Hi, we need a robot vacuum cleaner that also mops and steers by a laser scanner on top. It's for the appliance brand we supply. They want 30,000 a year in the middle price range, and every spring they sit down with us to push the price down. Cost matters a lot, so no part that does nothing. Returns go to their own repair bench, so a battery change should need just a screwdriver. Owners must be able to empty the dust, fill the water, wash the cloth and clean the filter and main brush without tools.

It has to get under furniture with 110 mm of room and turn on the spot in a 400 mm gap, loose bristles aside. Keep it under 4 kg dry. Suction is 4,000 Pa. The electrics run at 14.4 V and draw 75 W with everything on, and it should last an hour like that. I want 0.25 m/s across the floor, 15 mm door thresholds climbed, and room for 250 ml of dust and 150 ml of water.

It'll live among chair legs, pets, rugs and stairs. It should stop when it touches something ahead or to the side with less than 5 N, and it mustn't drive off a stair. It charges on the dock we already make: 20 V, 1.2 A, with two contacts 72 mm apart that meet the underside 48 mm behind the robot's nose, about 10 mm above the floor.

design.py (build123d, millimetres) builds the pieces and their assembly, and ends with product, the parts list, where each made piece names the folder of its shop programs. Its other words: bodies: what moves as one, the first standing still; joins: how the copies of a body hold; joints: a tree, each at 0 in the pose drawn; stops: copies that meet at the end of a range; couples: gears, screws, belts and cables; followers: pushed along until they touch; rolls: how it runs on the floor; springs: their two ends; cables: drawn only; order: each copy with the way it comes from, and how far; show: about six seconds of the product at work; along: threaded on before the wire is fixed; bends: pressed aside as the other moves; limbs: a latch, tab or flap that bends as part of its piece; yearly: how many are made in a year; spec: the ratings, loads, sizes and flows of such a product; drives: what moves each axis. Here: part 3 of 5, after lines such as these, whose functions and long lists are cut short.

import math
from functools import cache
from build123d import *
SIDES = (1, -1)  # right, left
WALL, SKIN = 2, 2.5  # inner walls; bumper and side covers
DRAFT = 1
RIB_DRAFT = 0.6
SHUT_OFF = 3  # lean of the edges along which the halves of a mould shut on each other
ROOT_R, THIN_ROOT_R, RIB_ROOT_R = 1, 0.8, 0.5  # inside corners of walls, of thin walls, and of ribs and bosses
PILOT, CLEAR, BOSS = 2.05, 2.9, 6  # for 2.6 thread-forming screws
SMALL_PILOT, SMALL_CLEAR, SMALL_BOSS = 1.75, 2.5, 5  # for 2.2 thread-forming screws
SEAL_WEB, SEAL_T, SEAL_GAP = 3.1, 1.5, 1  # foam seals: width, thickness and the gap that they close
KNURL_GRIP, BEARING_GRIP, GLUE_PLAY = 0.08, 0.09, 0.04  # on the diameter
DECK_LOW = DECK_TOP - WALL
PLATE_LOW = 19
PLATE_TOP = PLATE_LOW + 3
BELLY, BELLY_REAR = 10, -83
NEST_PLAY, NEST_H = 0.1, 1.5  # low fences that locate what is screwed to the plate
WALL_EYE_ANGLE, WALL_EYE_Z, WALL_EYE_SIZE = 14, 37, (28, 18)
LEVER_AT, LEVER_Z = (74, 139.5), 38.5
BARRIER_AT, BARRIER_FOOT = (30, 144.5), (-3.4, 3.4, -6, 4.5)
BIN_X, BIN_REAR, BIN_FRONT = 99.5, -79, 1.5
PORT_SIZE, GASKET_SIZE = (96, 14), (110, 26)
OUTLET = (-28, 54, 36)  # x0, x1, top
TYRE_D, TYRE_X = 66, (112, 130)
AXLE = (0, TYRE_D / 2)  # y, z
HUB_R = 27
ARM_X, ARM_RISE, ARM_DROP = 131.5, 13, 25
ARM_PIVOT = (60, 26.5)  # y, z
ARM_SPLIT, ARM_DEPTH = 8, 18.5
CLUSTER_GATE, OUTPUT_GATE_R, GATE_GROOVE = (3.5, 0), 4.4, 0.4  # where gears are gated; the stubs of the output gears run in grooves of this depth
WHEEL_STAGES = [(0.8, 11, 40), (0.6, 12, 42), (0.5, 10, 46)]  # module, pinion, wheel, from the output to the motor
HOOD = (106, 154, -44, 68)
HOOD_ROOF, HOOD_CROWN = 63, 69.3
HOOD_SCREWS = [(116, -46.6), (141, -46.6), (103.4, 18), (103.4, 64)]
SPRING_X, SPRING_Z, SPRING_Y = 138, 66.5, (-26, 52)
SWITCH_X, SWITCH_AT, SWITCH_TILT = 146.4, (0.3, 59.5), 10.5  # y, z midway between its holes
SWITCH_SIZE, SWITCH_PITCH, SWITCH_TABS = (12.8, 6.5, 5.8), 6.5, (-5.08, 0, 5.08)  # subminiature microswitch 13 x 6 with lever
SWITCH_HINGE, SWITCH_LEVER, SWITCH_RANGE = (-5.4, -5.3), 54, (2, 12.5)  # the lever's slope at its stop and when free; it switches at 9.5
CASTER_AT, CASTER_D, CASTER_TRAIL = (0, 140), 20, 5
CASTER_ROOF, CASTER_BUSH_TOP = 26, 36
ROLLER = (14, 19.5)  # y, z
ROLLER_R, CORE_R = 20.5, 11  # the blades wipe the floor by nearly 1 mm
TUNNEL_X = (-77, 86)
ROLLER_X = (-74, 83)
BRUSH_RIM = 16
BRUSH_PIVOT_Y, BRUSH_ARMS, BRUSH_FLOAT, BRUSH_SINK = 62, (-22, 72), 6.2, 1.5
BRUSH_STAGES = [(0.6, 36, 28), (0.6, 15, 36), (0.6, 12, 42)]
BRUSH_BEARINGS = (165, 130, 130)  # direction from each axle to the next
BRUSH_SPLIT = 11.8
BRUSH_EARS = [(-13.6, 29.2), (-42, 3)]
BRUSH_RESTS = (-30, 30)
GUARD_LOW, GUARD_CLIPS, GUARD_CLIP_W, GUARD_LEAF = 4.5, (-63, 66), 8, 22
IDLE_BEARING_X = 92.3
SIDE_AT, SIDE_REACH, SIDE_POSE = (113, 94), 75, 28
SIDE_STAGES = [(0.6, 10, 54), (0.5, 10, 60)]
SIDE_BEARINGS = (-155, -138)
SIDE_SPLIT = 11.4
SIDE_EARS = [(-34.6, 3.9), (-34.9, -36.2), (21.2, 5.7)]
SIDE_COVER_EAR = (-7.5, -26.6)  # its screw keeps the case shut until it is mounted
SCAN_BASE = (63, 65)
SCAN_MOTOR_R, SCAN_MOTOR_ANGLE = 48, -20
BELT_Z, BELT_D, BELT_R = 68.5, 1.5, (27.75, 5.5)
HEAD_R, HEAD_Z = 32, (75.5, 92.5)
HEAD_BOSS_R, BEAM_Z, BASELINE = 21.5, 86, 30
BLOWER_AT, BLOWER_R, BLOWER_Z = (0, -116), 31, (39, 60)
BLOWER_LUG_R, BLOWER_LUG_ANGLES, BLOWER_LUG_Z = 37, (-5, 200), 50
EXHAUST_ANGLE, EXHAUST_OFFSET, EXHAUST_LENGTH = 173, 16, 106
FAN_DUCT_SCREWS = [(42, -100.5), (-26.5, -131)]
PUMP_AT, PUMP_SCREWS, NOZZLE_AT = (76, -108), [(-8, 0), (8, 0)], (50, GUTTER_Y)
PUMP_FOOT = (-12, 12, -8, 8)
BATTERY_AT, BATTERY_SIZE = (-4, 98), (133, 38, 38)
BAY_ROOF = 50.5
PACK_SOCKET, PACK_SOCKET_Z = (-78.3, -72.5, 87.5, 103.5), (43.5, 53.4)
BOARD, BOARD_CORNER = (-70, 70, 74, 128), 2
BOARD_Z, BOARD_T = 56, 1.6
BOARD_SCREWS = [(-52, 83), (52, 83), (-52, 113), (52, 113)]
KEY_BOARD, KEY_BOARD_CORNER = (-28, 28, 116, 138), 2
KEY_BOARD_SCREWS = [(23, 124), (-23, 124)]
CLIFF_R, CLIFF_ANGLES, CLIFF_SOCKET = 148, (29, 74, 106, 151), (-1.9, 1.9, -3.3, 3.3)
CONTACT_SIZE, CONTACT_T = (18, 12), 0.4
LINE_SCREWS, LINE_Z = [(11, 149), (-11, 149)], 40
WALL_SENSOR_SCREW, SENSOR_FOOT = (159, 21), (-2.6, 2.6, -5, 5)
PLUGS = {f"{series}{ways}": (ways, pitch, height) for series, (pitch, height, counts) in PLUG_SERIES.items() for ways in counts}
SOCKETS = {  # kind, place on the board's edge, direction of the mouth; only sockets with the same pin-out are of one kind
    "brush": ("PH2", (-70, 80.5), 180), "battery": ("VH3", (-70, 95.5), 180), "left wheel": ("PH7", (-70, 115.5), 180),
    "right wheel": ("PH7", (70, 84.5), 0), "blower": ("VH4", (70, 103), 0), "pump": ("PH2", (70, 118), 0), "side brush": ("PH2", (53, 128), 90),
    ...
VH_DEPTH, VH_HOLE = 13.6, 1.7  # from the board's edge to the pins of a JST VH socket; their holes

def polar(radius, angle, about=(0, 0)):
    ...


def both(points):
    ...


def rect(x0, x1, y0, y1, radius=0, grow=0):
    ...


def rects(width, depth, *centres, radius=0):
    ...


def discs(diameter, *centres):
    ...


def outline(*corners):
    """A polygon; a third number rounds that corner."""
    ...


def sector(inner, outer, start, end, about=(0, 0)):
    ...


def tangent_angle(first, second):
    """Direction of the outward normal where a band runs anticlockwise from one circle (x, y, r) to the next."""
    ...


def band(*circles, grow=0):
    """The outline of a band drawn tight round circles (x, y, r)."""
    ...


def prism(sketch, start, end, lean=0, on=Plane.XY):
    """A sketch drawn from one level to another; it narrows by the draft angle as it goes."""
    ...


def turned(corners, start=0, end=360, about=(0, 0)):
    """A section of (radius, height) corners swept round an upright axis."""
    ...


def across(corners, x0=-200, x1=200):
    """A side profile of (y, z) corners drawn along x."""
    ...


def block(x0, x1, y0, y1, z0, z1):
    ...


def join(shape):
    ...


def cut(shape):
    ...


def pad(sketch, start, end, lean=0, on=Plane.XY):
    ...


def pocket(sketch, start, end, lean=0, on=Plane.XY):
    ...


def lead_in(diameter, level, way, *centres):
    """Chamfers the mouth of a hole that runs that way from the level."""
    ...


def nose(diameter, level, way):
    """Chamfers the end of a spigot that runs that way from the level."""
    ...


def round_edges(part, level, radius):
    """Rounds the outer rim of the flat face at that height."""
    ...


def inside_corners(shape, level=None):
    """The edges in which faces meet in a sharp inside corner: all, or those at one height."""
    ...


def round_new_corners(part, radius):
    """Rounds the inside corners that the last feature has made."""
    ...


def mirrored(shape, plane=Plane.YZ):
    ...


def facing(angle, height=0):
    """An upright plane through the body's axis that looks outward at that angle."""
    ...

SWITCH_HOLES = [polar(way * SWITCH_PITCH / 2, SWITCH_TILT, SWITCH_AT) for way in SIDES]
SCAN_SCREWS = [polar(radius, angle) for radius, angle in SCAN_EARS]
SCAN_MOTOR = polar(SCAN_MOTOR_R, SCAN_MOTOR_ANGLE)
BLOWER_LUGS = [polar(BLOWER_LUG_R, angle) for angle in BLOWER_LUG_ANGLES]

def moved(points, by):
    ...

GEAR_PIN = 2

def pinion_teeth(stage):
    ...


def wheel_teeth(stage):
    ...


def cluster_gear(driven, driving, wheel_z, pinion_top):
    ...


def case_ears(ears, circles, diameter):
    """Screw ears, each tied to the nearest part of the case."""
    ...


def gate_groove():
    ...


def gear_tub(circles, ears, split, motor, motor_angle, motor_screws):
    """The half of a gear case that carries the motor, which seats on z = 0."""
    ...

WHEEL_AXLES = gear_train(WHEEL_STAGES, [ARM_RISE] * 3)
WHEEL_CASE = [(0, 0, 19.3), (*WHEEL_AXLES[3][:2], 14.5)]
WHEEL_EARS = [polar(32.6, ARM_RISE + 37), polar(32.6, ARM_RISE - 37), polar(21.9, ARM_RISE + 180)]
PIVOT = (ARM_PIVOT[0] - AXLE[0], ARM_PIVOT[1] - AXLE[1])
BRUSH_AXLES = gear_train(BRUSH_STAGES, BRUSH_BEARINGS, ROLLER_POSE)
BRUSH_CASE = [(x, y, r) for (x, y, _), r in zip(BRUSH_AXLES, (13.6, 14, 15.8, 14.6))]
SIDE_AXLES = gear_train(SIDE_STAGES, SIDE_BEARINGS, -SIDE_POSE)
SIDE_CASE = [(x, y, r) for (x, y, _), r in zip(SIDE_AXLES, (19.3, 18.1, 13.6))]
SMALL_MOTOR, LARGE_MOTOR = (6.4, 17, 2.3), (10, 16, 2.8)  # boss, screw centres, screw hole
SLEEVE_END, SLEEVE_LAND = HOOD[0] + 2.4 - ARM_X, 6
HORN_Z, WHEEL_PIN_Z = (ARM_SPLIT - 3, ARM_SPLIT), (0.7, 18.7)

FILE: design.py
def wheel_case():
    pins = [axle[:2] for axle in WHEEL_AXLES[1:3]]
    motor = WHEEL_AXLES[3][:2]
    eye = (SPRING_Y[1] + 3.6 - AXLE[0], SPRING_Z - AXLE[1])
    with BuildPart() as case:
        add(gear_tub(WHEEL_CASE, WHEEL_EARS, ARM_SPLIT, motor, ARM_RISE + 90, SMALL_MOTOR))
        inside = band(*WHEEL_CASE, grow=-1)
        pad(band((*PIVOT, 4.2), (motor[0] + 1, motor[1] - 8, 6)) - inside, *HORN_Z)
        reach = math.degrees(math.atan2(motor[1] - PIVOT[1], motor[0] - PIVOT[0]))
        pad(Pos(*PIVOT) * Rot(0, 0, reach) * rects(9, 2, (4.5, 2.7), (4.5, -2.7)) - inside, HORN_Z[0], 0.6, RIB_DRAFT)  # ribs tie the pivot to the case
        pad(discs(8.2, PIVOT), ARM_SPLIT, SLEEVE_END, RIB_DRAFT)
        pocket(discs(4.15, PIVOT), SLEEVE_END, SLEEVE_END + SLEEVE_LAND)
        pocket(discs(4.9, PIVOT), ARM_SPLIT, SLEEVE_END + SLEEVE_LAND, RIB_DRAFT)
        # the horn takes the spring, and stops the arm against the hood
        horn = outline((SPRING_Y[1] - 6, 22), (SPRING_Y[1], 27), (SPRING_Y[1], eye[1] + 3, 1), (PIVOT[0], eye[1] + 3, 3), (PIVOT[0], 17))
        pad(horn - inside - discs(2.6, eye), *HORN_Z)
        pad(discs(22.6), WALL, 6, DRAFT)
        round_new_corners(case, THIN_ROOT_R)
        pocket(discs(19 - BEARING_GRIP), 1, 6)  # bearing 6800, shut in by the output gear's shoulder
        pocket(discs(16.4), 0, 1)
        pad(discs(5, pins[1]), WALL, 2.4)
        pad(discs(5, pins[0]), WALL, 6.4, DRAFT)
        pocket(discs(GEAR_PIN - 0.02, *pins), WHEEL_PIN_Z[0], 6.4)
        for bore, level, centre in ((19, 6, (0, 0)), (GEAR_PIN, 6.4, pins[0]), (GEAR_PIN, 2.4, pins[1])):
            lead_in(bore, level, -1, centre)
    return case.part


def wheel_cover():
    pins = [axle[:2] for axle in WHEEL_AXLES[1:3]]
    motor, ceiling = WHEEL_AXLES[3][:2], ARM_DEPTH - 1.9
    with BuildPart() as cover:
        pad(band(*WHEEL_CASE), ARM_SPLIT, ARM_DEPTH, DRAFT)
        pad(case_ears(WHEEL_EARS, WHEEL_CASE, SMALL_BOSS + 0.3) + band((*PIVOT, 4.2), (motor[0] + 1, motor[1] - 8, 6)), ARM_SPLIT, ARM_SPLIT + WALL)
        pad(discs(8.2, PIVOT), ARM_SPLIT + WALL, HOOD[1] - 2.7 - ARM_X, RIB_DRAFT)
        pocket(band(*WHEEL_CASE, grow=-1.8), ARM_SPLIT, ceiling, DRAFT)
        round_new_corners(cover, THIN_ROOT_R)
        pad(discs(5, pins[1]), ceiling, 11.2, DRAFT)
        pad(discs(5.85), ceiling, ceiling - 3)  # journal of the output gear
        pocket(gate_groove(), ceiling, ceiling + GATE_GROOVE)
        pocket(discs(2.6), ARM_DEPTH, ceiling - 1.5, DRAFT)
        pad(discs(4.6, *pins), ARM_DEPTH, WHEEL_PIN_Z[1] + 0.8)
        pocket(discs(GEAR_PIN + 0.04, *pins), 11.2, WHEEL_PIN_Z[1] + 0.1)
        pocket(discs(4.15, PIVOT) + discs(SMALL_CLEAR, *WHEEL_EARS), ARM_SPLIT, ARM_DEPTH + 3)
        pocket(discs(4.9, PIVOT), ARM_SPLIT, ARM_SPLIT + SLEEVE_LAND, DRAFT)
        lead_in(GEAR_PIN, ceiling, 1, pins[0])
        lead_in(GEAR_PIN, 11.2, 1, pins[1])
        nose(5.85, ceiling - 3, 1)
    return cover.part


def make_right_wheel_case():
    return wheel_case()


def make_left_wheel_case():
    return mirrored(wheel_case(), Plane.XY)


def make_right_wheel_cover():
    return wheel_cover()


def make_left_wheel_cover():
    return mirrored(wheel_cover(), Plane.XY)


def make_wheel_first_gear():
    return cluster_gear(WHEEL_STAGES[2], WHEEL_STAGES[1], (2.6, 6.2), 11)


def make_wheel_second_gear():
    return cluster_gear(WHEEL_STAGES[1], WHEEL_STAGES[0], (6.6, 10.8), 16.4)


def hexagon(flats):
    with BuildSketch() as sketch:
        RegularPolygon(flats / 2, 6, major_radius=False)
    return sketch.sketch


HUB_SEAT, HUB_SOCKET = -1.6, -8.6


def make_wheel_output_gear():
    with BuildPart() as gear:
        pad(wheel_teeth(WHEEL_STAGES[0]), 11.2, 16.3)
        pocket(discs(25) - discs(11), 16.3, 13.8, DRAFT)
        pad(discs(12.2), 11.2, 6, DRAFT)
        pad(discs(10 + BEARING_GRIP), 6, 1)
        pad(discs(10), 1, HUB_SEAT, DRAFT)
        pad(hexagon(7.2), HUB_SEAT, HUB_SOCKET + 0.2, RIB_DRAFT)
        pocket(discs(6), 16.3, 13)
        pocket(discs(5.9), 13, 0.5, RIB_DRAFT)
        pocket(discs(PILOT), HUB_SOCKET, 0.5, RIB_DRAFT)
        nose(9.9, HUB_SEAT, 1)
    return gear.part


TYRE_Z = (TYRE_X[0] - ARM_X, TYRE_X[1] - ARM_X)
TYRE_KEYS = 6

def tyre_keys(grow=0):
    return Sketch() + [Rot(0, 0, 360 * k / TYRE_KEYS) * rect(HUB_R - 1, HUB_R + 1.2, -1, 1, 0, grow) for k in range(TYRE_KEYS)]


def make_wheel_hub():
    low, high = TYRE_Z[0], HUB_SEAT
    with BuildPart() as hub:
        pad(discs(2 * HUB_R + 0.3) + tyre_keys(), high - 1.5, low, RIB_DRAFT)
        pad(discs(2 * HUB_R + 3), high - 1.5, high)
        pocket(discs(2 * HUB_R - 3.8), low, high - WALL, DRAFT)
        pad(discs(11.6), high - WALL, HUB_SOCKET - WALL, DRAFT)
        fillet(inside_corners(hub, high - WALL), ROOT_R)
        for k in range(TYRE_KEYS):
            pad(Rot(0, 0, 360 * (k + 0.5) / TYRE_KEYS) * rect(5, HUB_R - 1.4, -0.7, 0.7), high - WALL, high - 8, RIB_DRAFT)
        fillet(inside_corners(hub, high - WALL), RIB_ROOT_R)
        pocket(hexagon(7.3), high, HUB_SOCKET, RIB_DRAFT)
        pocket(discs(CLEAR), HUB_SOCKET, HUB_SOCKET - WALL)
    return hub.part


TREAD_LUGS = 20


def make_tyre():
    low, high, step = TYRE_Z[0], HUB_SEAT - 1.5, 360 / TREAD_LUGS
    with BuildPart() as tyre:
        lugs = [sector(HUB_R + 2, TYRE_D / 2, (k - 0.32) * step, (k + 0.32) * step) for k in range(TREAD_LUGS)]
        pad(discs(TYRE_D - 4.6) + lugs, low, high)  # the gaps run straight across, so that the lugs hook over a threshold's edge
        pocket(discs(2 * HUB_R - 1) + tyre_keys(), low, high)  # it is stretched over the hub
    return tyre.part


def hood_skin(inset=0):
    x0, x1, y0, y1 = HOOD
    tall = prism(rect(*HOOD, 6, -inset), PLATE_TOP - inset, HOOD_CROWN - 0.9 * inset, DRAFT)
    step = ARM_X + 1.7 - inset
    front_view = outline((100, 10), (160, 10), (160, HOOD_ROOF - inset), (step + 0.3, HOOD_ROOF - inset), (step, 75), (100, 75))
    side_view = [(y0 - 5, 10), (y0 - 5, 40 - 1.4 * inset), (-19, HOOD_CROWN + 0.7 - 1.4 * inset), (15, HOOD_CROWN + 0.7 - inset), (34, HOOD_ROOF - inset), (y1 + 5, HOOD_ROOF - inset), (y1 + 5, 10)]
    return tall & prism(front_view, -100, 100, on=Plane.XZ) & across(side_view)


SWITCH_PIN_X = SWITCH_X - 5


def hood_slides():
    """The inner one forms the motor's notch and one hole of the arm's pin, the outer one the other holes."""
    motor = moved([WHEEL_AXLES[3][:2]], AXLE)[0]
    notch = band((*motor, 13.3), (41, 37.5, 13.3)) + rect(27.7, 54.3, 10, 37.5)
    pin = discs(4 - KNURL_GRIP, ARM_PIVOT)
    outer = prism(pin, HOOD[1] - 3.2, 180, on=Plane.YZ) + prism(discs(GEAR_PIN + GLUE_PLAY, *SWITCH_HOLES), SWITCH_PIN_X, 180, on=Plane.YZ) + block(160, 180, -14, 64, 23, 61)
    return prism(notch + pin, 80, HOOD[0] + 3.4, on=Plane.YZ) + block(80, 98, 45, 64, 23, 32), outer


def hood_feet(grow=0):
    inward = lambda x, y: (x + 3, y) if x < HOOD[0] else (x, y + 3)
    return Sketch() + [band((*at, BOSS / 2), (*inward(*at), 2), grow=grow) for at in HOOD_SCREWS]


def wheel_hood():
    with BuildPart() as hood:
        join(hood_skin())
        pad(hood_feet(), PLATE_TOP, PLATE_TOP + 8, DRAFT)
        pad(rect(SPRING_X - 1.5, SPRING_X + 1.5, SPRING_Y[0] - 4, SPRING_Y[0] + 0.15, 1), 56, SPRING_Z + 3, RIB_DRAFT)  # the spring hooks round this post
        cut(hood_skin(WALL))
        round_new_corners(hood, ROOT_R)
        pocket(discs(PILOT, *HOOD_SCREWS), PLATE_TOP, PLATE_TOP + 8, RIB_DRAFT)
        pocket(rect(SPRING_X - 3.7, SPRING_X + 3.7, SPRING_Y[0] + 8, ARM_PIVOT[0]), HOOD_ROOF - WALL, HOOD_ROOF)
        # the drop switch hangs on two pins between these cheeks
        length, _, width = SWITCH_SIZE
        pad(rect(SWITCH_PIN_X, HOOD[1] - 1.5, SWITCH_AT[0] - length / 2, SWITCH_AT[0] + length / 2), HOOD_ROOF - WALL, SWITCH_AT[1] - 2.9, RIB_DRAFT)
        pocket(rects(width + 0.3, length + 2.6, (SWITCH_X, SWITCH_AT[0])), HOOD_ROOF, SWITCH_AT[1] - 3.5, RIB_DRAFT)
        for slide in hood_slides():
            cut(slide)
    return hood.part


def make_right_wheel_hood():
    return wheel_hood()


def make_left_wheel_hood():
    return mirrored(wheel_hood())


PINION_Z = (2.3, 6.5)
SMALL_PINION, BRUSH_PINION = (WHEEL_STAGES[2], 2.03), (BRUSH_STAGES[2], 2.33)  # stage; bore, reamed for retaining compound on a shaft of 2 or 2.3


def motor_pinion(stage, bore):
    with BuildPart() as pinion:
        pad(pinion_teeth(stage) - discs(bore), *PINION_Z)
    return pinion.part


def make_small_pinion():
    return motor_pinion(*SMALL_PINION)


def make_brush_pinion():
    return motor_pinion(*BRUSH_PINION)


# ---------------------------------------------------------------- caster, drawn about its swivel axis

CASTER_TOP = CASTER_ROOF - 1.3
CASTER_AXLE = (-CASTER_TRAIL, CASTER_D / 2)


def caster_axle_bore():
    return prism(discs(2 - KNURL_GRIP, CASTER_AXLE), -30, 30, on=Plane.YZ)


def make_caster_fork():
    def arch(grow):
        side_view = band((*CASTER_AXLE, 10.7 + grow), (CASTER_AXLE[0], 0, 10.9 + grow))
        return prism(side_view, -10, 10, on=Plane.YZ) & prism(rect(-6.4, 6.4, -20, 20, 0, grow), 0, CASTER_TOP, DRAFT)

    with BuildPart() as fork:
        join(turned([(0, 4), (5.6, 4), (15.8, 12.3, 3), (16, CASTER_TOP), (0, CASTER_TOP)]))  # this cone leads a threshold down to the wheel
        cut(turned([(0, 6.4), (5.6, 6.4), (14, 13.3), (14.2, CASTER_TOP), (0, CASTER_TOP)]))
        bowl = turned([(0, 5.2), (5.6, 5.2), (15, 12.9), (15.1, CASTER_TOP), (0, CASTER_TOP)])
        join(arch(1.8) & bowl)
        pad(discs(8), 17, CASTER_TOP, DRAFT)
        join(prism(rect(-0.8, 0.8, 3, 16), 5, CASTER_TOP - 1, RIB_DRAFT) & bowl)
        cut(arch(0))
        pocket(discs(STEM_D - KNURL_GRIP), 18, CASTER_TOP)  # the stem is knurled here
        lead_in(STEM_D, CASTER_TOP, -1)
        cut(caster_axle_bore())
    return fork.part


def make_caster_wheel():
    radius = CASTER_D / 2
    with BuildPart() as wheel:
        join(turned([(1.08, -5.9), (2.8, -5.9), (2.95, -1), (6.6, -1), (6.7, -5.6), (radius - 1.3, -5.6), (radius, -1.5), (radius, 1.5), (radius - 1.3, 5.6), (6.7, 5.6), (6.6, 1), (2.95, 1), (2.8, 5.9), (1.08, 5.9)]))
    return wheel.part


STEM_D, STEM_GROOVE_D, STEM_COLLAR = 4, 3.2, (3.3, CASTER_TOP, CASTER_ROOF)
STEM_Z = (CASTER_TOP - 4.2, CASTER_BUSH_TOP + 2.4)
STEM_GROOVE = (CASTER_BUSH_TOP + 0.2, CASTER_BUSH_TOP + 0.85)


def stem_profile(groove=True):
    r, (collar, under, over), (low, high) = STEM_D / 2, STEM_COLLAR, STEM_Z
    neck = [(r, STEM_GROOVE[0]), (STEM_GROOVE_D / 2, STEM_GROOVE[0]), (STEM_GROOVE_D / 2, STEM_GROOVE[1]), (r, STEM_GROOVE[1])] * groove
    return [(0, low), (r - 0.3, low), (r, low + 0.3), (r, under), (collar, under), (collar, over), (r, over), *neck, (r, high - 0.3), (r - 0.3, high), (0, high)]


def make_caster_stem():
    with BuildPart() as stem:
        join(turned(stem_profile()))
    return stem.part


# ---------------------------------------------------------------- main brush

SHORT_PIN_Z = (0.9, 12.9)  # the gears' pins lie between two blind ends
BRUSH_WALL_X = TUNNEL_X[0] - WALL
BRUSH_MOUNTS = [(ROLLER[0] - x, ROLLER[1] + y) for x, y in BRUSH_EARS]
BRUSH_MOTOR = (ROLLER[0] - BRUSH_AXLES[3][0], ROLLER[1] + BRUSH_AXLES[3][1])
GUARD_Y, GUARD_REAR, GUARD_WALL, APRON_X = (-17.6, 40.6), -14.1, 1.6, 55


def tunnel(grow):
    bend = grow * math.tan(math.radians(22.5))
    return [(-12.2 - grow, BRUSH_RIM), (-12 - grow, 25.3 + bend, 2 + grow), (4 - bend, 41.3 + grow, 6 + grow), (24 + bend, 41.3 + grow, 14 + grow),
            (35.5 + grow, 29.5 + bend, 12 + grow), (35.7 + grow, BRUSH_RIM)]


def brush_end_slide():
    holes = prism(discs(SMALL_CLEAR, *BRUSH_MOUNTS), BRUSH_WALL_X, TUNNEL_X[0] + 0.5, on=Plane.YZ)
    return block(-130, BRUSH_WALL_X, -30, 70, BRUSH_RIM, 60) + holes


def make_brush_housing():
    x0, x1 = TUNNEL_X
    y, z = ROLLER
    with BuildPart() as housing:
        join(across(tunnel(WALL), BRUSH_WALL_X, 100) & prism(rect(-100, x1 + 2.3, -40, 60), BRUSH_RIM, 50, DRAFT))
        pad(rect(BRUSH_WALL_X, x1 + 2.3, GUARD_Y[0] - 1.6, GUARD_Y[1] + 2.6) + rects(12, 4, *((x, -19.5) for x in BRUSH_RESTS)), BRUSH_RIM, BRUSH_RIM + 1.8)
        fillet(inside_corners(housing, BRUSH_RIM + 1.8).filter_by(Axis.X), THIN_ROOT_R)
        # plate that carries the gear case
        plate = band((*BRUSH_MOUNTS[0], 3.6), (*BRUSH_MOUNTS[1], 3.6), (10, 30, 3), (20, 10, 3.6), (BRUSH_MOUNTS[1][0] + 0.2, 10, 3.7)) & rect(-50, 80, BRUSH_RIM, 70)
        plate -= band((*BRUSH_MOTOR, 14.6), (BRUSH_MOTOR[0] + 4, BRUSH_MOTOR[1] + 20, 19))
        join(prism(plate, BRUSH_WALL_X, x0 + 1, on=Plane.YZ) & prism(rect(-100, x0 + 0.2, -40, 80), BRUSH_RIM, 60, RIB_DRAFT))
        # the bellows slides down this apron as the deck rises
        apron = prism(rect(-APRON_X, APRON_X, GUARD_Y[0] - 1.6, 0), BRUSH_RIM + 1.8, 30, DRAFT)
        foot, knee = GUARD_Y[0] - 3, tunnel(WALL)[1][:2]
        join(across([(foot, BRUSH_RIM), (foot, knee[1] + foot - knee[0]), (knee[0] + 2, knee[1] + 2), (knee[0] + 2, BRUSH_RIM)]) & apron)
        cut(across([(-16, BRUSH_RIM), (-15.9, 21.6, ROOT_R), (-14.2, 23.3, 0.4), (-14.1, BRUSH_RIM)]) & prism(rect(1.8 - APRON_X, APRON_X - 1.8, -20, 0), BRUSH_RIM, 30, DRAFT))
        # seat of the idle bearing
        pad(rect(x1, IDLE_BEARING_X + 6.3, y - 7.2, y + 7.2, 1), BRUSH_RIM, z + 7, DRAFT)
        cut(across(tunnel(0)) & prism(rect(x0 + 0.2, x1, -40, 60), BRUSH_RIM, 50, DRAFT))
        round_new_corners(housing, THIN_ROOT_R)
        pocket(band((y, z, 4.6), (y, 10, 4.8)), x1 - 1, IDLE_BEARING_X - 0.1, on=Plane.YZ)
        pocket(band((y, z, 5.03), (y, 10, 5.13)), IDLE_BEARING_X - 0.1, IDLE_BEARING_X + 4.2, on=Plane.YZ)
        pocket(band((y, z, 5.8), (y, 10, 6)), BRUSH_WALL_X, x0 + 1, on=Plane.YZ)
        pocket(rect(1 - PORT_SIZE[0] / 2, PORT_SIZE[0] / 2 - 1, -11.8, -3.8, 2), 24, 43)
        for x in BRUSH_ARMS:
            pad(rect(x - 4.5, x + 4.5, GUARD_Y[1] + 1, BRUSH_PIVOT_Y), BRUSH_RIM, BRUSH_RIM + 1.2)
            pad(rect(x - 4.5, x + 4.5, GUARD_Y[1] + 1, BRUSH_PIVOT_Y), BRUSH_RIM, BRUSH_RIM - 1.8)
            pad(discs(5.5, (BRUSH_PIVOT_Y, BRUSH_RIM)), x - 8, x + 8, on=Plane.YZ)
        pocket(rects(GUARD_CLIP_W + 0.6, 3, *((x, edge + way * 1.5) for x in GUARD_CLIPS for edge, way in zip(GUARD_Y, SIDES))), BRUSH_RIM, BRUSH_RIM + 1.8)
        pocket(discs(SMALL_CLEAR, *BRUSH_MOUNTS), BRUSH_WALL_X, x0 + 1, on=Plane.YZ)
    return housing.part


def guard_skin(inset=0):
    rear, front = GUARD_REAR, GUARD_Y[1]
    bends = [(rear + 0.15 + inset, 7.7 + inset / 2), (-9 + inset / 2, GUARD_LOW + inset), (29 - inset / 2, GUARD_LOW + inset), (front - 0.1 - inset, 11 + inset / 2)]
    side_view = [(rear + inset, BRUSH_RIM), *((*bend, THIN_ROOT_R + GUARD_WALL - inset) for bend in bends), (front - inset, BRUSH_RIM)]
    return across(side_view) & prism(rect(BRUSH_WALL_X + 0.3 + inset, IDLE_BEARING_X + 6.3 - inset, -40, 60), BRUSH_RIM, 0, DRAFT)


def guard_clip_shadows():
    return [block(x - GUARD_CLIP_W / 2, x + GUARD_CLIP_W / 2, edge + way * 0.05, edge - way * 3, 0, BRUSH_RIM + 1.85) for x in GUARD_CLIPS for edge, way in zip(GUARD_Y, SIDES)]


LIP_Y = -4.5


def make_brush_guard():
    y, z = ROLLER
    with BuildPart() as guard:
        join(guard_skin())
        cut(guard_skin(GUARD_WALL))
        pad(rect(TUNNEL_X[1], TUNNEL_X[1] + 1.7, -8, 28), GUARD_LOW + 1.5, z - 4.8, RIB_DRAFT)
        pad(rect(IDLE_BEARING_X + 0.8, IDLE_BEARING_X + 3.2, y - 4, y + 4), GUARD_LOW + 1.5, z - 5.03, RIB_DRAFT)  # holds the idle bearing up
        pocket(band((y, z, 5.8), (y, 30, 6)), BRUSH_WALL_X, BRUSH_WALL_X + 4, on=Plane.YZ)
        pocket(rect(ROLLER_X[0] - 1.5, ROLLER_X[1] + 1.5, -2.1, 31.4, 2), GUARD_LOW - 1, 10.5)
        pocket(rect(ROLLER_X[0] + 2, ROLLER_X[1] - 2, LIP_Y - 0.7, LIP_Y + 0.7), GUARD_LOW, GUARD_LOW + 1.6)
        # the two front hooks are toes; the rear ones stand on leaves, which a finger each pushes forward with about 3 N
        for x in GUARD_CLIPS:
            way = math.copysign(1, x)
            root = x - way * GUARD_LEAF
            leaf = rect(root, x + way * 6, GUARD_Y[0], GUARD_Y[0] + 1.9) + rect(root - way * 2.4, root, GUARD_Y[0], GUARD_REAR + 1)
            pad(leaf, BRUSH_RIM, BELLY - 0.5, RIB_DRAFT)
        for edge, way in zip(GUARD_Y, SIDES):
            ledge = BRUSH_RIM + 1.85
            hook = [(0, BRUSH_RIM - 1), (0, ledge), (-0.7, ledge), (-0.7, ledge + 0.6), (0.4, ledge + 2.6), (1.3, ledge + 2.6), (1.5, BRUSH_RIM - 1)]
            for x in GUARD_CLIPS:
                join(across([(edge + way * (u + 0.05), height) for u, height in hook], x - GUARD_CLIP_W / 2, x + GUARD_CLIP_W / 2))
    return guard.part


LIP_SECTION = [(-0.5, 0), (0.5, 0), (0.75, GUARD_LOW), (0.75, GUARD_LOW + 1.6), (1.6, GUARD_LOW + 1.6), (1.6, GUARD_LOW + 2.6), (-1.6, GUARD_LOW + 2.6), (-1.6, GUARD_LOW + 1.6), (-0.75, GUARD_LOW + 1.6), (-0.75, GUARD_LOW)]
LIP_LENGTH = ROLLER_X[1] - ROLLER_X[0] - 4.2


def make_guard_lip():
    """The deck rides on this lip and on the roller's blades."""
    with BuildPart() as lip:
        join(across(LIP_SECTION, 0, LIP_LENGTH))
    return lip.part


def make_brush_gear_case():
    pins = [axle[:2] for axle in BRUSH_AXLES[1:3]]
    with BuildPart() as case:
        add(gear_tub(BRUSH_CASE, BRUSH_EARS, BRUSH_SPLIT, BRUSH_AXLES[3][:2], BRUSH_BEARINGS[2] + 90, LARGE_MOTOR))
        pad(discs(24.2), WALL, 6, DRAFT)
        pocket(discs(19 - BEARING_GRIP), 1, 6)  # bearing 6800
        pocket(discs(16.4), 0, 1)
        pad(discs(5, pins[1]), WALL, 2.4)
        pad(discs(8, pins[0]) - discs(27.4, pins[1]), WALL, 6.4, DRAFT)
        pocket(discs(GEAR_PIN - 0.04, *pins), SHORT_PIN_Z[0], 6.4)
        for bore, level, centre in ((19, 6, (0, 0)), (GEAR_PIN, 6.4, pins[0]), (GEAR_PIN, 2.4, pins[1])):
            lead_in(bore, level, -1, centre)
    return case.part


def make_brush_gear_cover():
    pins = [axle[:2] for axle in BRUSH_AXLES[1:3]]
    with BuildPart() as cover:
        pad(band(*BRUSH_CASE) + case_ears(BRUSH_EARS, BRUSH_CASE, SMALL_BOSS + 0.3), BRUSH_SPLIT, BRUSH_SPLIT + 1.8)
        pad(discs(4.85), BRUSH_SPLIT, BRUSH_SPLIT - 2.6)  # journal of the output gear
        pocket(gate_groove(), BRUSH_SPLIT, BRUSH_SPLIT + GATE_GROOVE)
        pocket(discs(2), BRUSH_SPLIT + 1.8, BRUSH_SPLIT - 1.2)
        pad(discs(4.6, *pins), BRUSH_SPLIT + 1.8, SHORT_PIN_Z[1] + 1.1)
        pocket(discs(GEAR_PIN + 0.04, *pins), BRUSH_SPLIT, SHORT_PIN_Z[1] + 0.1)
        pocket(discs(SMALL_CLEAR, *BRUSH_EARS), BRUSH_SPLIT, BRUSH_SPLIT + 1.8)
        lead_in(GEAR_PIN, BRUSH_SPLIT, 1, *pins)
        nose(4.85, BRUSH_SPLIT - 2.6, 1)
    return cover.part


def make_brush_cluster_gear():
    return cluster_gear(BRUSH_STAGES[2], BRUSH_STAGES[1], (2.6, 6.2), BRUSH_SPLIT - 0.2)


def make_brush_idler():
    with BuildPart() as gear:
        pad(pinion_teeth(BRUSH_STAGES[0]), 6.6, BRUSH_SPLIT - 0.2)
        pocket(discs(16.6) - discs(5.4), BRUSH_SPLIT - 0.2, 8.8, DRAFT)
        pocket(discs(GEAR_PIN + 0.1), 6.6, BRUSH_SPLIT)
        lead_in(GEAR_PIN + 0.1, 6.6, 1)
    return gear.part


ROLLER_PEG = 5


def make_brush_output_gear():
    with BuildPart() as gear:
        pad(wheel_teeth(BRUSH_STAGES[0]), 6.6, BRUSH_SPLIT - 0.3)
        pad(discs(12), 6.6, 6)
        pad(discs(10 + BEARING_GRIP), 6, 1)
        pad(discs(9.9), 1, -1)
        pocket(discs(5), BRUSH_SPLIT, 7)
        # the socket flares, so that the roller can be tilted out
        pocket(rects(ROLLER_PEG + 0.3, ROLLER_PEG + 0.3, (0, 0), radius=0.5), 2, 5)
        pocket(rects(ROLLER_PEG + 1.3, ROLLER_PEG + 1.3, (0, 0), radius=1), -1, 2, 9)
        nose(9.9, -1, 1)
    return gear.part


ROLLER_LENGTH = ROLLER_X[1] - ROLLER_X[0]
CORE_BORE, ROOT = 9, (7, 9, 4.4, 2)  # square bore; T-slot: from, to, width, neck


def root_section(play=0):
    low, high, width, neck = ROOT
    return rect(low + play, high - play, -width / 2 + play, width / 2 - play) + rect(high - 1, CORE_R + 0.5, -neck / 2 + play, neck / 2 - play)


def core_section():
    return discs(2 * CORE_R) - rects(CORE_BORE, CORE_BORE, (0, 0)) - [Rot(0, 0, 90 * k) * root_section() for k in range(4)]


def make_roller_core():
    with BuildPart() as core:
        pad(core_section(), 0, ROLLER_LENGTH)
    return core.part


VANE_TWIST, BRISTLE_TWIST = 14, 11


def vane_rows(twist):
    return [(0.1 + k * (ROLLER_LENGTH - 0.2) / 4, twist * (abs(k - 2) - 1)) for k in range(5)]


def chevron(thickness, twist):
    """A blade on a straight root, whose edge runs in a shallow V."""
    def section(z, angle):
        tip = polar(ROLLER_R - 0.25, angle)
        corners = [(CORE_R + 0.5, -0.9), (tip[0], tip[1] - thickness / 2), (tip[0], tip[1] + thickness / 2), (CORE_R + 0.5, 0.9)]
        return Wire.make_polygon([(x, y, z) for x, y in corners])

    with BuildPart() as blade:
        pad(root_section(0.1), 0.1, ROLLER_LENGTH - 0.1)
        join(Solid.make_loft([section(*row) for row in vane_rows(twist)], ruled=True))
    return blade.part


def make_roller_vane():
    return chevron(1, VANE_TWIST)


def make_bristle_strip():
    return chevron(2.6, BRISTLE_TWIST)


def make_roller_cap():
    with BuildPart() as cap:
        pad(discs(2 * CORE_R + 2), 0, WALL)
        pad(rects(CORE_BORE + 0.06, CORE_BORE + 0.06, (0, 0), radius=1), 0, -3)
        pad(rects(CORE_BORE - 0.05, CORE_BORE - 0.05, (0, 0), radius=1), -3, -7, 2)
        pad(rects(ROLLER_PEG + 0.07, ROLLER_PEG + 0.07, (0, 0), radius=0.6), WALL, 9, RIB_DRAFT)
        pocket(rects(5.4, 5.4, (0, 0), radius=1), -7, -0.5, DRAFT)
        pocket(discs(2.4), -0.5, 3, DRAFT)
        pocket(discs(2.96), 3, 9)
        lead_in(3, 9, -1)
    return cap.part


# ---------------------------------------------------------------- side brush

SIDE_TOP = PLATE_TOP + 1.8 + SIDE_SPLIT
SIDE_BUSH_END, SIDE_SHAFT_END = SIDE_TOP - BELLY - 0.3, SIDE_TOP - 5.8


def make_side_gear_case():
    with BuildPart() as case:
        add(gear_tub(SIDE_CASE, [*SIDE_EARS, SIDE_COVER_EAR], SIDE_SPLIT, SIDE_AXLES[2][:2], SIDE_BEARINGS[1] + 90, SMALL_MOTOR))
        pad(discs(5, SIDE_AXLES[1][:2]), WALL, 2.4)
        pad(discs(6.4), WALL, 6.4, DRAFT)
        pocket(discs(3.15), WALL, 6.4)
        pocket(discs(GEAR_PIN - 0.04, SIDE_AXLES[1][:2]), SHORT_PIN_Z[0], 2.4)
        lead_in(3.15, 6.4, -1)
        lead_in(GEAR_PIN, 2.4, -1, SIDE_AXLES[1][:2])
    return case.part


def make_side_gear_cover():
    with BuildPart() as cover:
        pad(band(*SIDE_CASE) + case_ears([*SIDE_EARS, SIDE_COVER_EAR], SIDE_CASE, SMALL_BOSS + 0.3), SIDE_SPLIT, SIDE_SPLIT + 1.8)
        pad(discs(9.3), SIDE_SPLIT + 1.8, SIDE_BUSH_END, RIB_DRAFT)
        pocket(discs(6.3), SIDE_SPLIT, SIDE_BUSH_END, RIB_DRAFT)
        pocket(discs(GEAR_PIN + 0.04, SIDE_AXLES[1][:2]) + discs(SMALL_CLEAR, *SIDE_EARS, SIDE_COVER_EAR), SIDE_SPLIT, SIDE_SPLIT + 1.8)
        lead_in(6.3, SIDE_SPLIT, 1)
        lead_in(GEAR_PIN, SIDE_SPLIT, 1, SIDE_AXLES[1][:2])
    return cover.part


def make_side_cluster_gear():
    return cluster_gear(SIDE_STAGES[1], SIDE_STAGES[0], (2.6, 6.2), SIDE_SPLIT - 0.2)


def make_side_output_gear():
    with BuildPart() as gear:
        pad(wheel_teeth(SIDE_STAGES[0]), 6.6, SIDE_SPLIT - 0.2)
        pocket(discs(27) - discs(7), 6.6, 9, DRAFT)
        pad(discs(3), 6.6, 3.6)
        pad(discs(6.15), SIDE_SPLIT - 0.2, SIDE_BUSH_END + 0.4, RIB_DRAFT)
        pad(rects(4.2, 4.2, (0, 0), radius=0.5), SIDE_BUSH_END + 0.4, SIDE_SHAFT_END, RIB_DRAFT)
        pocket(discs(SMALL_PILOT), SIDE_SHAFT_END, SIDE_SPLIT - 1, RIB_DRAFT)  # it cores the journal too
    return gear.part


SIDE_ARMS, SIDE_ARM_END, TUFT_Z = 3, 37, 5.6
TUFT_D, TUFT_DEPTH = 2.4, 6


def side_brush_moulding():
    top, shaft_end = BELLY - 0.3 - 0.1, SIDE_TOP - SIDE_SHAFT_END
    with BuildPart() as hub:
        join(turned([(0, 2.2), (7, 2.2), (11.5, TUFT_Z), (11.4, top - 0.6), (9.6, top - 0.6), (9.5, TUFT_Z + 0.6), (4.6, TUFT_Z + 0.6), (4.5, top + 0.3), (0, top + 0.3)]))
        for k in range(SIDE_ARMS):
            spoke = turned([(0, 10), (1.7, 10), (1.3, SIDE_ARM_END - 9), (1.95, SIDE_ARM_END - 7.5), (1.95, SIDE_ARM_END), (0, SIDE_ARM_END)])
            join(facing(360 * k / SIDE_ARMS, TUFT_Z) * spoke)
        pocket(rects(4.3, 4.3, (0, 0)), shaft_end, BELLY + 1)
        pocket(discs(SMALL_CLEAR), 2, shaft_end)
        pocket(discs(4.8), 2, shaft_end - 1.5)
    return hub.part


def make_side_brush_hub():
    with BuildPart() as hub:
        add(side_brush_moulding())
        for k in range(SIDE_ARMS):
            pocket(discs(TUFT_D), SIDE_ARM_END - TUFT_DEPTH, SIDE_ARM_END, on=facing(360 * k / SIDE_ARMS, TUFT_Z))
    return hub.part


def make_side_tuft():
    rows = [(SIDE_ARM_END, TUFT_Z, 1.2, 1.2), (47, 3.2, 1.7, 1.1), (60, 1.5, 3.4, 1), (SIDE_REACH - 0.2, 0.9, 5.6, 0.9)]  # radius, height, half width, half thickness, as the floor bends it
    with BuildPart() as tuft:
        pad(discs(TUFT_D - 0.05, (0, TUFT_Z)), SIDE_ARM_END - TUFT_DEPTH, SIDE_ARM_END + 0.4, on=Plane.YZ)
        join(Solid.make_loft([Plane.YZ.offset(x) * Pos(0, z) * Wire([Edge.make_ellipse(wide + 0.01, thick)]) for x, z, wide, thick in rows]))
    return tuft.part


# ---------------------------------------------------------------- scanner, drawn about its axis

SCAN_BEARING_Z = 66
HEAD_FLOOR = 75
OPTIC_SCREWS, CAP_SCREWS = [(HEAD_BOSS_R, 0), (-HEAD_BOSS_R, 0)], [(0, HEAD_BOSS_R), (0, -HEAD_BOSS_R)]
SCAN_MOTOR_SCREWS = [polar(way * SMALL_MOTOR[1] / 2, SCAN_MOTOR_ANGLE + 90, SCAN_MOTOR) for way in SIDES]


def make_scanner_base():
    low, high = SCAN_BASE
    with BuildPart() as base:
        pad(Sketch() + [band((0, 0, 15), (*ear, 4)) for ear in SCAN_SCREWS[:3]] + band((0, 0, 15), (*SCAN_MOTOR, 13.5), (*SCAN_SCREWS[3], 4)), low, high)
        pad(discs(20), high, SCAN_BEARING_Z + 7, RIB_DRAFT)  # bearing 6804
        round_new_corners(base, THIN_ROOT_R)
        pad(Sketch() + [Rot(0, 0, angle) * rect(9, 11.5, -1.5, 1.5) for angle in range(45, 360, 90)], high, SCAN_BEARING_Z)  # its inner ring rests on these, clear of the radius
        pocket(discs(16.3), SCAN_BEARING_Z + 7, low, RIB_DRAFT)
        pocket(discs(SMALL_CLEAR, *SCAN_SCREWS) + discs(SMALL_MOTOR[0] + 0.1, SCAN_MOTOR) + discs(SMALL_MOTOR[2], *SCAN_MOTOR_SCREWS), low, high)
        nose(20, SCAN_BEARING_Z + 7, -1)
        lead_in(16.1, low, 1)
    return base.part


def make_scanner_rotor():
    low, rim, seat = SCAN_BEARING_Z, BELT_R[0] - BELT_D / 2, (32 + GLUE_PLAY) / 2
    with BuildPart() as rotor:
        join(turned([(seat + 0.07, low), (rim + 1.8, low), (rim + 1.8, low + 1.3), (rim + 0.02, low + 1.6, THIN_ROOT_R), (rim - 0.1, HEAD_FLOOR), (rim - 1.6, HEAD_FLOOR),
                     (rim - 1.8, low + 1.6, THIN_ROOT_R), (18, low + 1.6, THIN_ROOT_R), (17.8, HEAD_FLOOR), (14.5, HEAD_FLOOR), (14.6, low + 7), (seat, low + 7)]))
        pad(discs(SMALL_BOSS, *OPTIC_SCREWS, *CAP_SCREWS), low + 1, HEAD_FLOOR, DRAFT)
        pocket(discs(SMALL_PILOT, *OPTIC_SCREWS, *CAP_SCREWS), HEAD_FLOOR, low + 1.6, RIB_DRAFT)
        lead_in(32, low, 1)
    return rotor.part


def scanner_eyes():
    return prism(discs(9, *both([(BASELINE / 2, BEAM_Z)])), 22, 60, on=facing(90))


def make_scanner_cap():
    low, high = HEAD_Z
    with BuildPart() as cap:
        join(turned([(0, high), (HEAD_R - 0.3, high, 2.5), (HEAD_R, low), (HEAD_R - 1.5, low), (HEAD_R - 1.8, high - 1.5, 1), (0, high - 1.5)]))
        pad(discs(8, *CAP_SCREWS), high - 1, HEAD_FLOOR, DRAFT)
        pocket(discs(5.4, *CAP_SCREWS), high, HEAD_FLOOR + 1.6, DRAFT)
        pocket(discs(SMALL_CLEAR, *CAP_SCREWS), HEAD_FLOOR, HEAD_FLOOR + 1.6)
        cut(scanner_eyes())
    return cap.part


PULLEY_D, PULLEY_W, PULLEY_BORE, PULLEY_GROOVE = 12, 3.6, SMALL_PINION[1], 1.6


def make_scanner_pulley():
    with BuildPart() as pulley:
        pad(discs(PULLEY_D) - discs(PULLEY_BORE), -PULLEY_W / 2, PULLEY_W / 2)
        floor = BELT_R[1] - BELT_D / 2 + PULLEY_GROOVE / 2
        cut(Solid.revolve(Plane.XZ * band((floor, 0, PULLEY_GROOVE / 2), (floor + 3, 0, PULLEY_GROOVE / 2)).faces()[0], 360, Axis.Z))
    return pulley.part


def make_scanner_belt():
    with BuildPart() as belt:
        path = band((0, 0, BELT_R[0]), (*SCAN_MOTOR, BELT_R[1])).faces()[0].outer_wire()
        sweep(Plane(path @ 0, z_dir=path % 0) * discs(BELT_D), path)
    return belt.part


# ---------------------------------------------------------------- air ducts


DUCT_FRONT = BIN_REAR - 3.3 + (DECK_LOW - 2 - PLATE_TOP) * math.tan(math.radians(DRAFT)) - SEAL_GAP
DUCT_MOUTH = (OUTLET[0] - 0.2, OUTLET[1] + 0.2, 0, OUTLET[2] - PLATE_TOP)


def duct_face(gap=0):
    """The face of the duct's flange, parallel to the well's wall; its normal points rearward."""
    return Plane((0, DUCT_FRONT, PLATE_TOP), x_dir=(1, 0, 0), z_dir=(0, *polar(1, 180 + DRAFT))).offset(gap)


def fan_duct_plan(inset):
    (x0, x1, _), front = OUTLET, DUCT_FRONT + 3 * inset
    return outline((x1 + 2 - inset, front), (x1 + 2 - inset, -88 + inset / 2, 4 - inset), (28 - inset, -104 + inset / 2, 6 + inset), (22 - inset, -135 + inset, 14 - inset),
                   (-22 + inset, -135 + inset, 14 - inset), (x0 - 2 + inset, -104, 20 - inset), (x0 - 2 + inset, front))


FAN_DUCT_ROOF = BLOWER_Z[0] - 1.4


def fan_duct_feet(grow=0):
    return Sketch() + [band((x, y, BOSS / 2), (x - math.copysign(3, x), y + 3, 2), grow=grow) for x, y in FAN_DUCT_SCREWS]


def fan_duct_room():
    return prism(fan_duct_plan(1.8), PLATE_TOP, FAN_DUCT_ROOF - 1.8, SHUT_OFF)


def make_fan_duct():
    roof = FAN_DUCT_ROOF
    with BuildPart() as duct:
        pad(fan_duct_plan(0), PLATE_TOP, roof, SHUT_OFF)
        pad(fan_duct_feet(), PLATE_TOP, PLATE_TOP + 8, DRAFT)
        pad(rect(DUCT_MOUTH[0] - 4, DUCT_MOUTH[1] + 4, DUCT_FRONT - 2.3, DUCT_FRONT), PLATE_TOP, OUTLET[2] + 4, DRAFT)
        cut(fan_duct_room())
        round_new_corners(duct, THIN_ROOT_R)
        pocket(discs(PILOT, *FAN_DUCT_SCREWS), PLATE_TOP, PLATE_TOP + 8, RIB_DRAFT)
        pocket(discs(26, BLOWER_AT), roof - 1.8, roof)
    return duct.part


def make_duct_gasket():
    x0, x1, low, high = DUCT_MOUTH
    with BuildPart() as gasket:
        pad(rect(x0 - SEAL_WEB, x1 + SEAL_WEB, low, high + SEAL_WEB) - rect(x0, x1, low - 1, high), 0, SEAL_T)
    return gasket.part


def make_blower_gasket():
    with BuildPart() as gasket:
        pad(discs(36) - discs(27), 0, 2)
    return gasket.part


NOZZLE = (16, 18)  # the blower's outlet, outside
EXHAUST_MOUTH = (18, 30)


def exhaust_passage(grow, start, end):
    """It is stretched over the blower's outlet."""
    def section(at):
        part = max(at - 6, 0) / (EXHAUST_LENGTH - 6)
        size = [(a - 0.6) * (1 - part) + b * part + 2 * grow for a, b in zip(NOZZLE, EXHAUST_MOUTH)]
        return Pos(0, 0, at) * rects(*size, (0, 0), radius=2 + grow).faces()[0].outer_wire()

    return Solid.make_loft([section(at) for at in (start, 6, end)], ruled=True)


def make_exhaust_duct():
    with BuildPart() as duct:
        join(exhaust_passage(1.5, 0, EXHAUST_LENGTH))
        cut(exhaust_passage(0, 0, EXHAUST_LENGTH))
    return duct.part


def make_exhaust_foam():
    with BuildPart() as foam:
        pad(rects(*(size + 1.6 for size in EXHAUST_MOUTH), (0, 0), radius=2.8), 0, 8)
    return foam.part


# ---------------------------------------------------------------- boards and contacts


def pin_holes(kind, at, mouth):
    ways, pitch, _ = PLUGS[kind]
    return [polar((k - (ways - 1) / 2) * pitch, mouth + 90, polar(-VH_DEPTH, mouth, at)) for k in range(ways)]


def make_main_board():
    with BuildPart() as board:
        pad(rect(*BOARD, BOARD_CORNER) - discs(SMALL_CLEAR, *BOARD_SCREWS), 0, BOARD_T)
        pocket(discs(VH_HOLE, *pin_holes(*SOCKETS["battery"]), *pin_holes(*SOCKETS["blower"])), 0, BOARD_T)
    return board.part


def make_key_board():
    with BuildPart() as board:
        pad(rect(*KEY_BOARD, KEY_BOARD_CORNER) - discs(SMALL_CLEAR, *KEY_BOARD_SCREWS), 0, BOARD_T)
    return board.part


CONTACT_LEG, CONTACT_BEND, CONTACT_PAD = (3.9, 7), 0.4, CONTACT_SIZE[0] - 3


def make_charging_contact():
    half, t = CONTACT_SIZE[0] / 2, CONTACT_T
    with BuildPart() as contact:
        outer = outline((-half, CONTACT_LEG[1]), (-half, 0, CONTACT_BEND + t), (half, 0, CONTACT_BEND + t), (half, CONTACT_LEG[1]))
        inner = outline((t - half, 9), (t - half, t, CONTACT_BEND), (half - t, t, CONTACT_BEND), (half - t, 9))
        pad(outer - inner, -CONTACT_LEG[0] / 2, CONTACT_LEG[0] / 2, on=Plane.XZ)
        pad(rects(CONTACT_PAD, CONTACT_SIZE[1], (0, 0), radius=1), 0, t)
    return contact.part


# ---------------------------------------------------------------- bought parts


@cache
def screw(d, length, tapping=True):
    """Pan head with a cross recess; the shank points to -z."""
    head, high, tip = (1.9 * d, 0.83 * d, 0.8 * d) if tapping else (2 * d, 0.8 * d, 0.12 * d)
    with BuildPart() as part:
        join(turned([(0, -length), (0.1 * d if tapping else 0.38 * d, -length), (d / 2, tip - length), (d / 2, 0), (head / 2, 0), (head / 2, 0.55 * high), (head / 3, high), (0, high)]))
        pocket(rects(d, 0.22 * d, (0, 0)) + rects(0.22 * d, d, (0, 0)), high / 2, high)
    return part.part

@cache
def ring(outer, inner, width):
    with BuildPart() as part:
        pad(discs(outer) - discs(inner), 0, width)
    return part.part


@cache
def dowel(d, length):
    with BuildPart() as part:
        pad(discs(d), 0, length)
        chamfer(part.edges().filter_by(GeomType.CIRCLE), 0.1 * d)
    return part.part


def patch(d, thickness):
    with BuildPart() as part:
        pad(discs(d), 0, thickness)
    return part.part


def bearing(bore, outside, width):
    """Inner and outer ring."""
    track = bore + 0.32 * (outside - bore)
    return ring(track, bore, width), ring(outside, track + 0.1, width)


def make_e_clip():
    with BuildPart() as clip:
        pad(discs(7) - discs(STEM_GROOVE_D) - outline((0, -1.3), (4, -1.7), (4, 1.7), (0, 1.3)), 0, 0.6)
    return clip.part


def motor_can(d, length, face, shaft, thread, encoder=False):
    """A brushed motor; its front lies on z = 0, and its screws along x."""
    boss, pitch, _ = face
    with BuildPart() as can:
        pad(discs(d), 0, 2.5 - length)
        round_edges(can, 0, 0.9)
        pad(discs(d - 1), 2.5 - length, -length)
        pad(discs(boss), 0, 1.6)
        pocket(discs(shaft + 0.06), -4, 2)
        pocket(discs(thread, (pitch / 2, 0), (-pitch / 2, 0)), 0, -3.6)
        if encoder:
            pad(discs(d - 1), -length - 1, -length - 2.2)  # board with two Hall sensors
            pad(rects(0.6, 2.4, (d / 3, 0), (-d / 3, 0)) + discs(6), -length, -length - 1)
            pad(discs(10), -length - 2.2, -length - 5)  # guard of the magnet
            pad(rect(-5.5, 5.5, -10, -6), -length - 2.2, -length - 5.5)  # socket
        else:
            pad(discs(boss), -length, -length - 1.3)
            pad(rects(0.5, 2.6, (d / 3, 0), (-d / 3, 0)), -length, -length - 3)
    return can.part


def motor_shaft(d, length):
    with BuildPart() as shaft:
        pad(discs(d), -3.9, length)
        chamfer(shaft.edges().group_by(Axis.Z)[-1], 0.2)
    return shaft.part


WHEEL_MOTOR_L, BRUSH_MOTOR_L, SIDE_MOTOR_L, SCAN_MOTOR_L = 30.8, 47, 18, 12.3
NOZZLE_Z = sum(BLOWER_Z) / 2
NOZZLE_END = 37


def make_blower():
    low, high = BLOWER_Z
    outlet = Plane((0, 0, 0), x_dir=(*polar(1, EXHAUST_ANGLE + 90), 0), z_dir=(*polar(1, EXHAUST_ANGLE), 0))
    with BuildPart() as blower:
        pad(discs(2 * BLOWER_R), low, high)
        fillet(blower.edges().filter_by(GeomType.CIRCLE), 5)
        pad(rects(*NOZZLE, (-EXHAUST_OFFSET, NOZZLE_Z), radius=2), 0, NOZZLE_END, on=outlet)
        pad(Sketch() + [band((*lug, 4), (lug[0] * 0.7, lug[1] * 0.7, 6)) for lug in BLOWER_LUGS], BLOWER_LUG_Z, BLOWER_LUG_Z + 2.5)
        pad(discs(38), high, high + 2)
        pad(rects(27, 25, (0, 0), radius=5), high + 2, high + 3.6)  # driver board and motor plate
        pad(discs(8) + rect(8, 13, -5, 5), high + 3.6, high + 7.6)
        pocket(discs(2 * BLOWER_R - 4), low + 2.5, high - 2.5)
        pocket(discs(26), low, low + 3)
        pocket(discs(3.05), high - 3, high + 6)
        pocket(rects(NOZZLE[0] - 2.4, NOZZLE[1] - 2.4, (-EXHAUST_OFFSET, NOZZLE_Z), radius=1), 0, NOZZLE_END, on=outlet)
        pocket(discs(CLEAR, *BLOWER_LUGS), BLOWER_LUG_Z, BLOWER_LUG_Z + 2.5)
    return blower.part


def make_impeller():
    low, high = BLOWER_Z
    with BuildPart() as impeller:
        pad(discs(50), high - 5, high - 3.5)
        pad(discs(3), high - 4, high + 5.9)
        pad(discs(18), high - 5, high - 10)
        pad(Sketch() + [Rot(0, 0, 40 * k) * outline((13, 0), (20, 5), (22.6, 9.6), (21.8, 10), (19.3, 5.7), (12.7, 0.8)) for k in range(9)], high - 5, low + 4)
    return impeller.part


def make_battery():
    length, width, height = BATTERY_SIZE
    cells = [(y * 9.3, height / 2 + z * 9.3) for y in SIDES for z in SIDES]
    with BuildPart() as pack:
        pad(discs(19.3, *cells) + rects(width - 6, height - 6, (0, height / 2)), 1.5 - length / 2, length / 2 - 1.5, on=Plane.YZ)
        for side in SIDES:
            pad(rects(width, height, (0, height / 2), radius=9), side * (length / 2 - 1.5), side * length / 2, on=Plane.YZ)
        # its plug points up, and enters the socket as the pack goes in
        plug, seat = Pos(-BATTERY_AT[0], -BATTERY_AT[1]), PACK_SOCKET_Z[0] - BELLY - WALL
        pad(plug * rect(PACK_SOCKET[0], PACK_SOCKET[1] + 3, *PACK_SOCKET[2:]), seat - 7.5, seat)
        pad(plug * rect(*PACK_SOCKET, 0, -1.1), seat, seat + 5)
    return pack.part


def make_battery_socket():
    x0, x1, y0, y1 = PACK_SOCKET
    with BuildPart() as socket:
        pad(rect(*PACK_SOCKET), *PACK_SOCKET_Z)
        pad(rect(x0, x1, y0 - 3, y1 + 3), BAY_ROOF - 1.5, BAY_ROOF)
        pocket(rect(*PACK_SOCKET, 0, -1), PACK_SOCKET_Z[0], PACK_SOCKET_Z[0] + 5)
    return socket.part


def make_plug(kind):
    """A side-entry socket with its keyed plug; the board's edge is x = 0, the cable leaves along +x."""
    ways, pitch, height = PLUGS[kind]
    half = (ways - 1) * pitch / 2
    socket = half + (2 if pitch > 3 else pitch + 0.9)
    with BuildPart() as plug:
        pad(rect(-3.6 * pitch, 0, -socket, socket), 0, height)
        pad(rect(0, 2, -half - min(0.9 * pitch, 1.8), half + min(0.9 * pitch, 1.8)), 0.5, height - 0.7)
    return plug.part


def make_cliff_sensor():
    """It sits under the chassis; its socket stands up through the plate and is plugged from above."""
    with BuildPart() as sensor:
        pad(rect(-4, 4, -8, 8, 0.5), BELLY + WALL + 0.1, PLATE_LOW)
        pad(rect(*CLIFF_SOCKET), PLATE_LOW, PLATE_TOP + 4)
        pocket(discs(3.4, (0, 3.4), (0, -3.4)), BELLY + WALL, BELLY + WALL + 1)
    return sensor.part


def make_bin_sensor():
    with BuildPart() as sensor:
        pad(rect(*SENSOR_FOOT, 0.3), PLATE_TOP, PLATE_TOP + 14)
        pocket(discs(SMALL_PILOT), PLATE_TOP, PLATE_TOP + 7.2)
    return sensor.part


def make_light_barrier():
    with BuildPart() as barrier:
        pad(rect(*BARRIER_FOOT, 0.3), PLATE_TOP, LEVER_Z + 5.5)
        pocket(rect(-4, 4, -7, 2), LEVER_Z - 3.7, LEVER_Z + 2.3)  # the slot lets it pass over the rim of its nest
        pocket(discs(SMALL_PILOT), PLATE_TOP, PLATE_TOP + 7.2)
    return barrier.part


def make_line_sensor():
    y = LINE_SCREWS[0][1]
    with BuildPart() as sensor:
        pad(rect(-19, 19, y + 3.6, y + 12, 2), LINE_Z, LINE_Z + 14)
        pad(rects(7, 8, *LINE_SCREWS, radius=1), LINE_Z, LINE_Z + 2)
        pocket(discs(CLEAR, *LINE_SCREWS), LINE_Z, LINE_Z + 2)
        pocket(discs(6, *((x, LINE_Z + 7) for x in (-12, 0, 12))), y + 10.5, y + 13, on=facing(90))
    return sensor.part


def make_wall_sensor():
    eye = facing(WALL_EYE_ANGLE, WALL_EYE_Z)
    with BuildPart() as sensor:
        pad(rect(-12, 9, PLATE_TOP + NEST_H + 0.5 - WALL_EYE_Z, 10), 161, 165.2, on=eye)
        pad(rects(20, 15, (-1.5, 0), radius=4), 165.2, 167.2, on=eye)
        pocket(discs(5, (-5.5, 0), (3, 0)), 165.7, 167.2, on=eye)
        pad(Pos(*WALL_SENSOR_SCREW) * rect(*SENSOR_FOOT, 0.3), PLATE_TOP, PLATE_TOP + 8.2)
        pad(band((*WALL_SENSOR_SCREW, 2.5), (159.6, 29, 2)), PLATE_TOP + NEST_H + 0.5, PLATE_TOP + 8.2)
        pocket(discs(SMALL_PILOT, WALL_SENSOR_SCREW), PLATE_TOP, PLATE_TOP + 7.2)
    return sensor.part


def make_drop_switch():
    """Hung lever down, drawn about the middle of its two holes."""
    length, height, width = SWITCH_SIZE
    with BuildPart() as switch:
        pad(rect(-length / 2, length / 2, 1.5 - height, 1.5) - discs(2, *both([(SWITCH_PITCH / 2, 0)])), -width / 2, width / 2)
        pocket(discs(1.3, SWITCH_HINGE), -1.7, 1.7)
        pad(rects(0.5, 3.5, *((x, 3.25) for x in SWITCH_TABS)), -0.6, 0.6)
    return switch.part


def switch_slope():
    """The long lever lies on the motor's end of the gear cover, which sinks only 6 while the wheel drops 26: it switches after three quarters of the drop."""
    hinge = polar(math.hypot(*SWITCH_HINGE), math.degrees(math.atan2(SWITCH_HINGE[1], SWITCH_HINGE[0])) + SWITCH_TILT, SWITCH_AT)
    x, y, radius = WHEEL_CASE[1]
    return SWITCH_TILT + 90 - (tangent_angle((x + AXLE[0], y + AXLE[1], radius + 0.07), (*hinge, 0)) + 360) % 360


def make_drop_switch_lever():
    with BuildPart() as lever:
        pad(Pos(*SWITCH_HINGE) * Rot(0, 0, -switch_slope()) * (discs(1.2) + rect(0, SWITCH_LEVER, -0.15, 0.15)), -1.6, 1.6)
    return lever.part


def make_key_switch():
    with BuildPart() as switch:
        pad(rects(6, 6, (0, 0)), 0, 3.5)
        pad(discs(3.5), 3.5, 5)
    return switch.part


def make_carpet_sensor():
    with BuildPart() as sensor:
        pad(discs(16), 0, 12)
        round_edges(sensor, 0, 0.6)
    return sensor.part


def make_speaker():
    with BuildPart() as speaker:
        join(turned([(0, 1.8), (5, 1.8), (12, 0.6), (12, 0), (14, 0), (14, 1.4), (11, 2.6), (6.75, 2.6), (6.75, 5), (0, 5)]))
    return speaker.part


def make_optical_module():
    with BuildPart() as module:
        pad(rect(-25, 25, -5, 5, 2), HEAD_FLOOR, HEAD_FLOOR + 2)
        pad(rect(-18.6, 18.6, -6, 5), HEAD_FLOOR, BEAM_Z + 4.4)
        pad(rect(-20, 20, -7.6, -6), HEAD_FLOOR + 0.5, BEAM_Z + 4.4)  # image sensor's board
        pad(discs(8, (BASELINE / 2, BEAM_Z)) + discs(6, (-BASELINE / 2, BEAM_Z)), 5, 21, on=facing(90))
        pad(discs(9.4), HEAD_FLOOR, SCAN_BEARING_Z + 1)  # turning coil
        pocket(discs(SMALL_CLEAR, *OPTIC_SCREWS), HEAD_FLOOR, HEAD_FLOOR + 2)
    return module.part


def make_coupling_coil():
    with BuildPart() as coupling:
        pad(discs(16) - discs(11), SCAN_BASE[0], SCAN_BEARING_Z + 6)
        pad(discs(22), SCAN_BASE[0] - 1.2, SCAN_BASE[0])
    return coupling.part


PUMP_PORTS = [(-4, PLATE_TOP + 8), (4, PLATE_TOP + 16)]


def make_pump():
    with BuildPart() as pump:
        pad(rect(*PUMP_FOOT, 2), PLATE_TOP, PLATE_TOP + 21)
        pad(discs(15.4), PLATE_TOP + 21, PLATE_TOP + 36)
        pad(discs(3, *PUMP_PORTS), -16, -12, on=Plane.YZ)
        pocket(discs(1.6, *PUMP_PORTS), -16, -11, on=Plane.YZ)
        pocket(discs(PILOT, *PUMP_SCREWS), PLATE_TOP, PLATE_TOP + 7.2)
    return pump.part
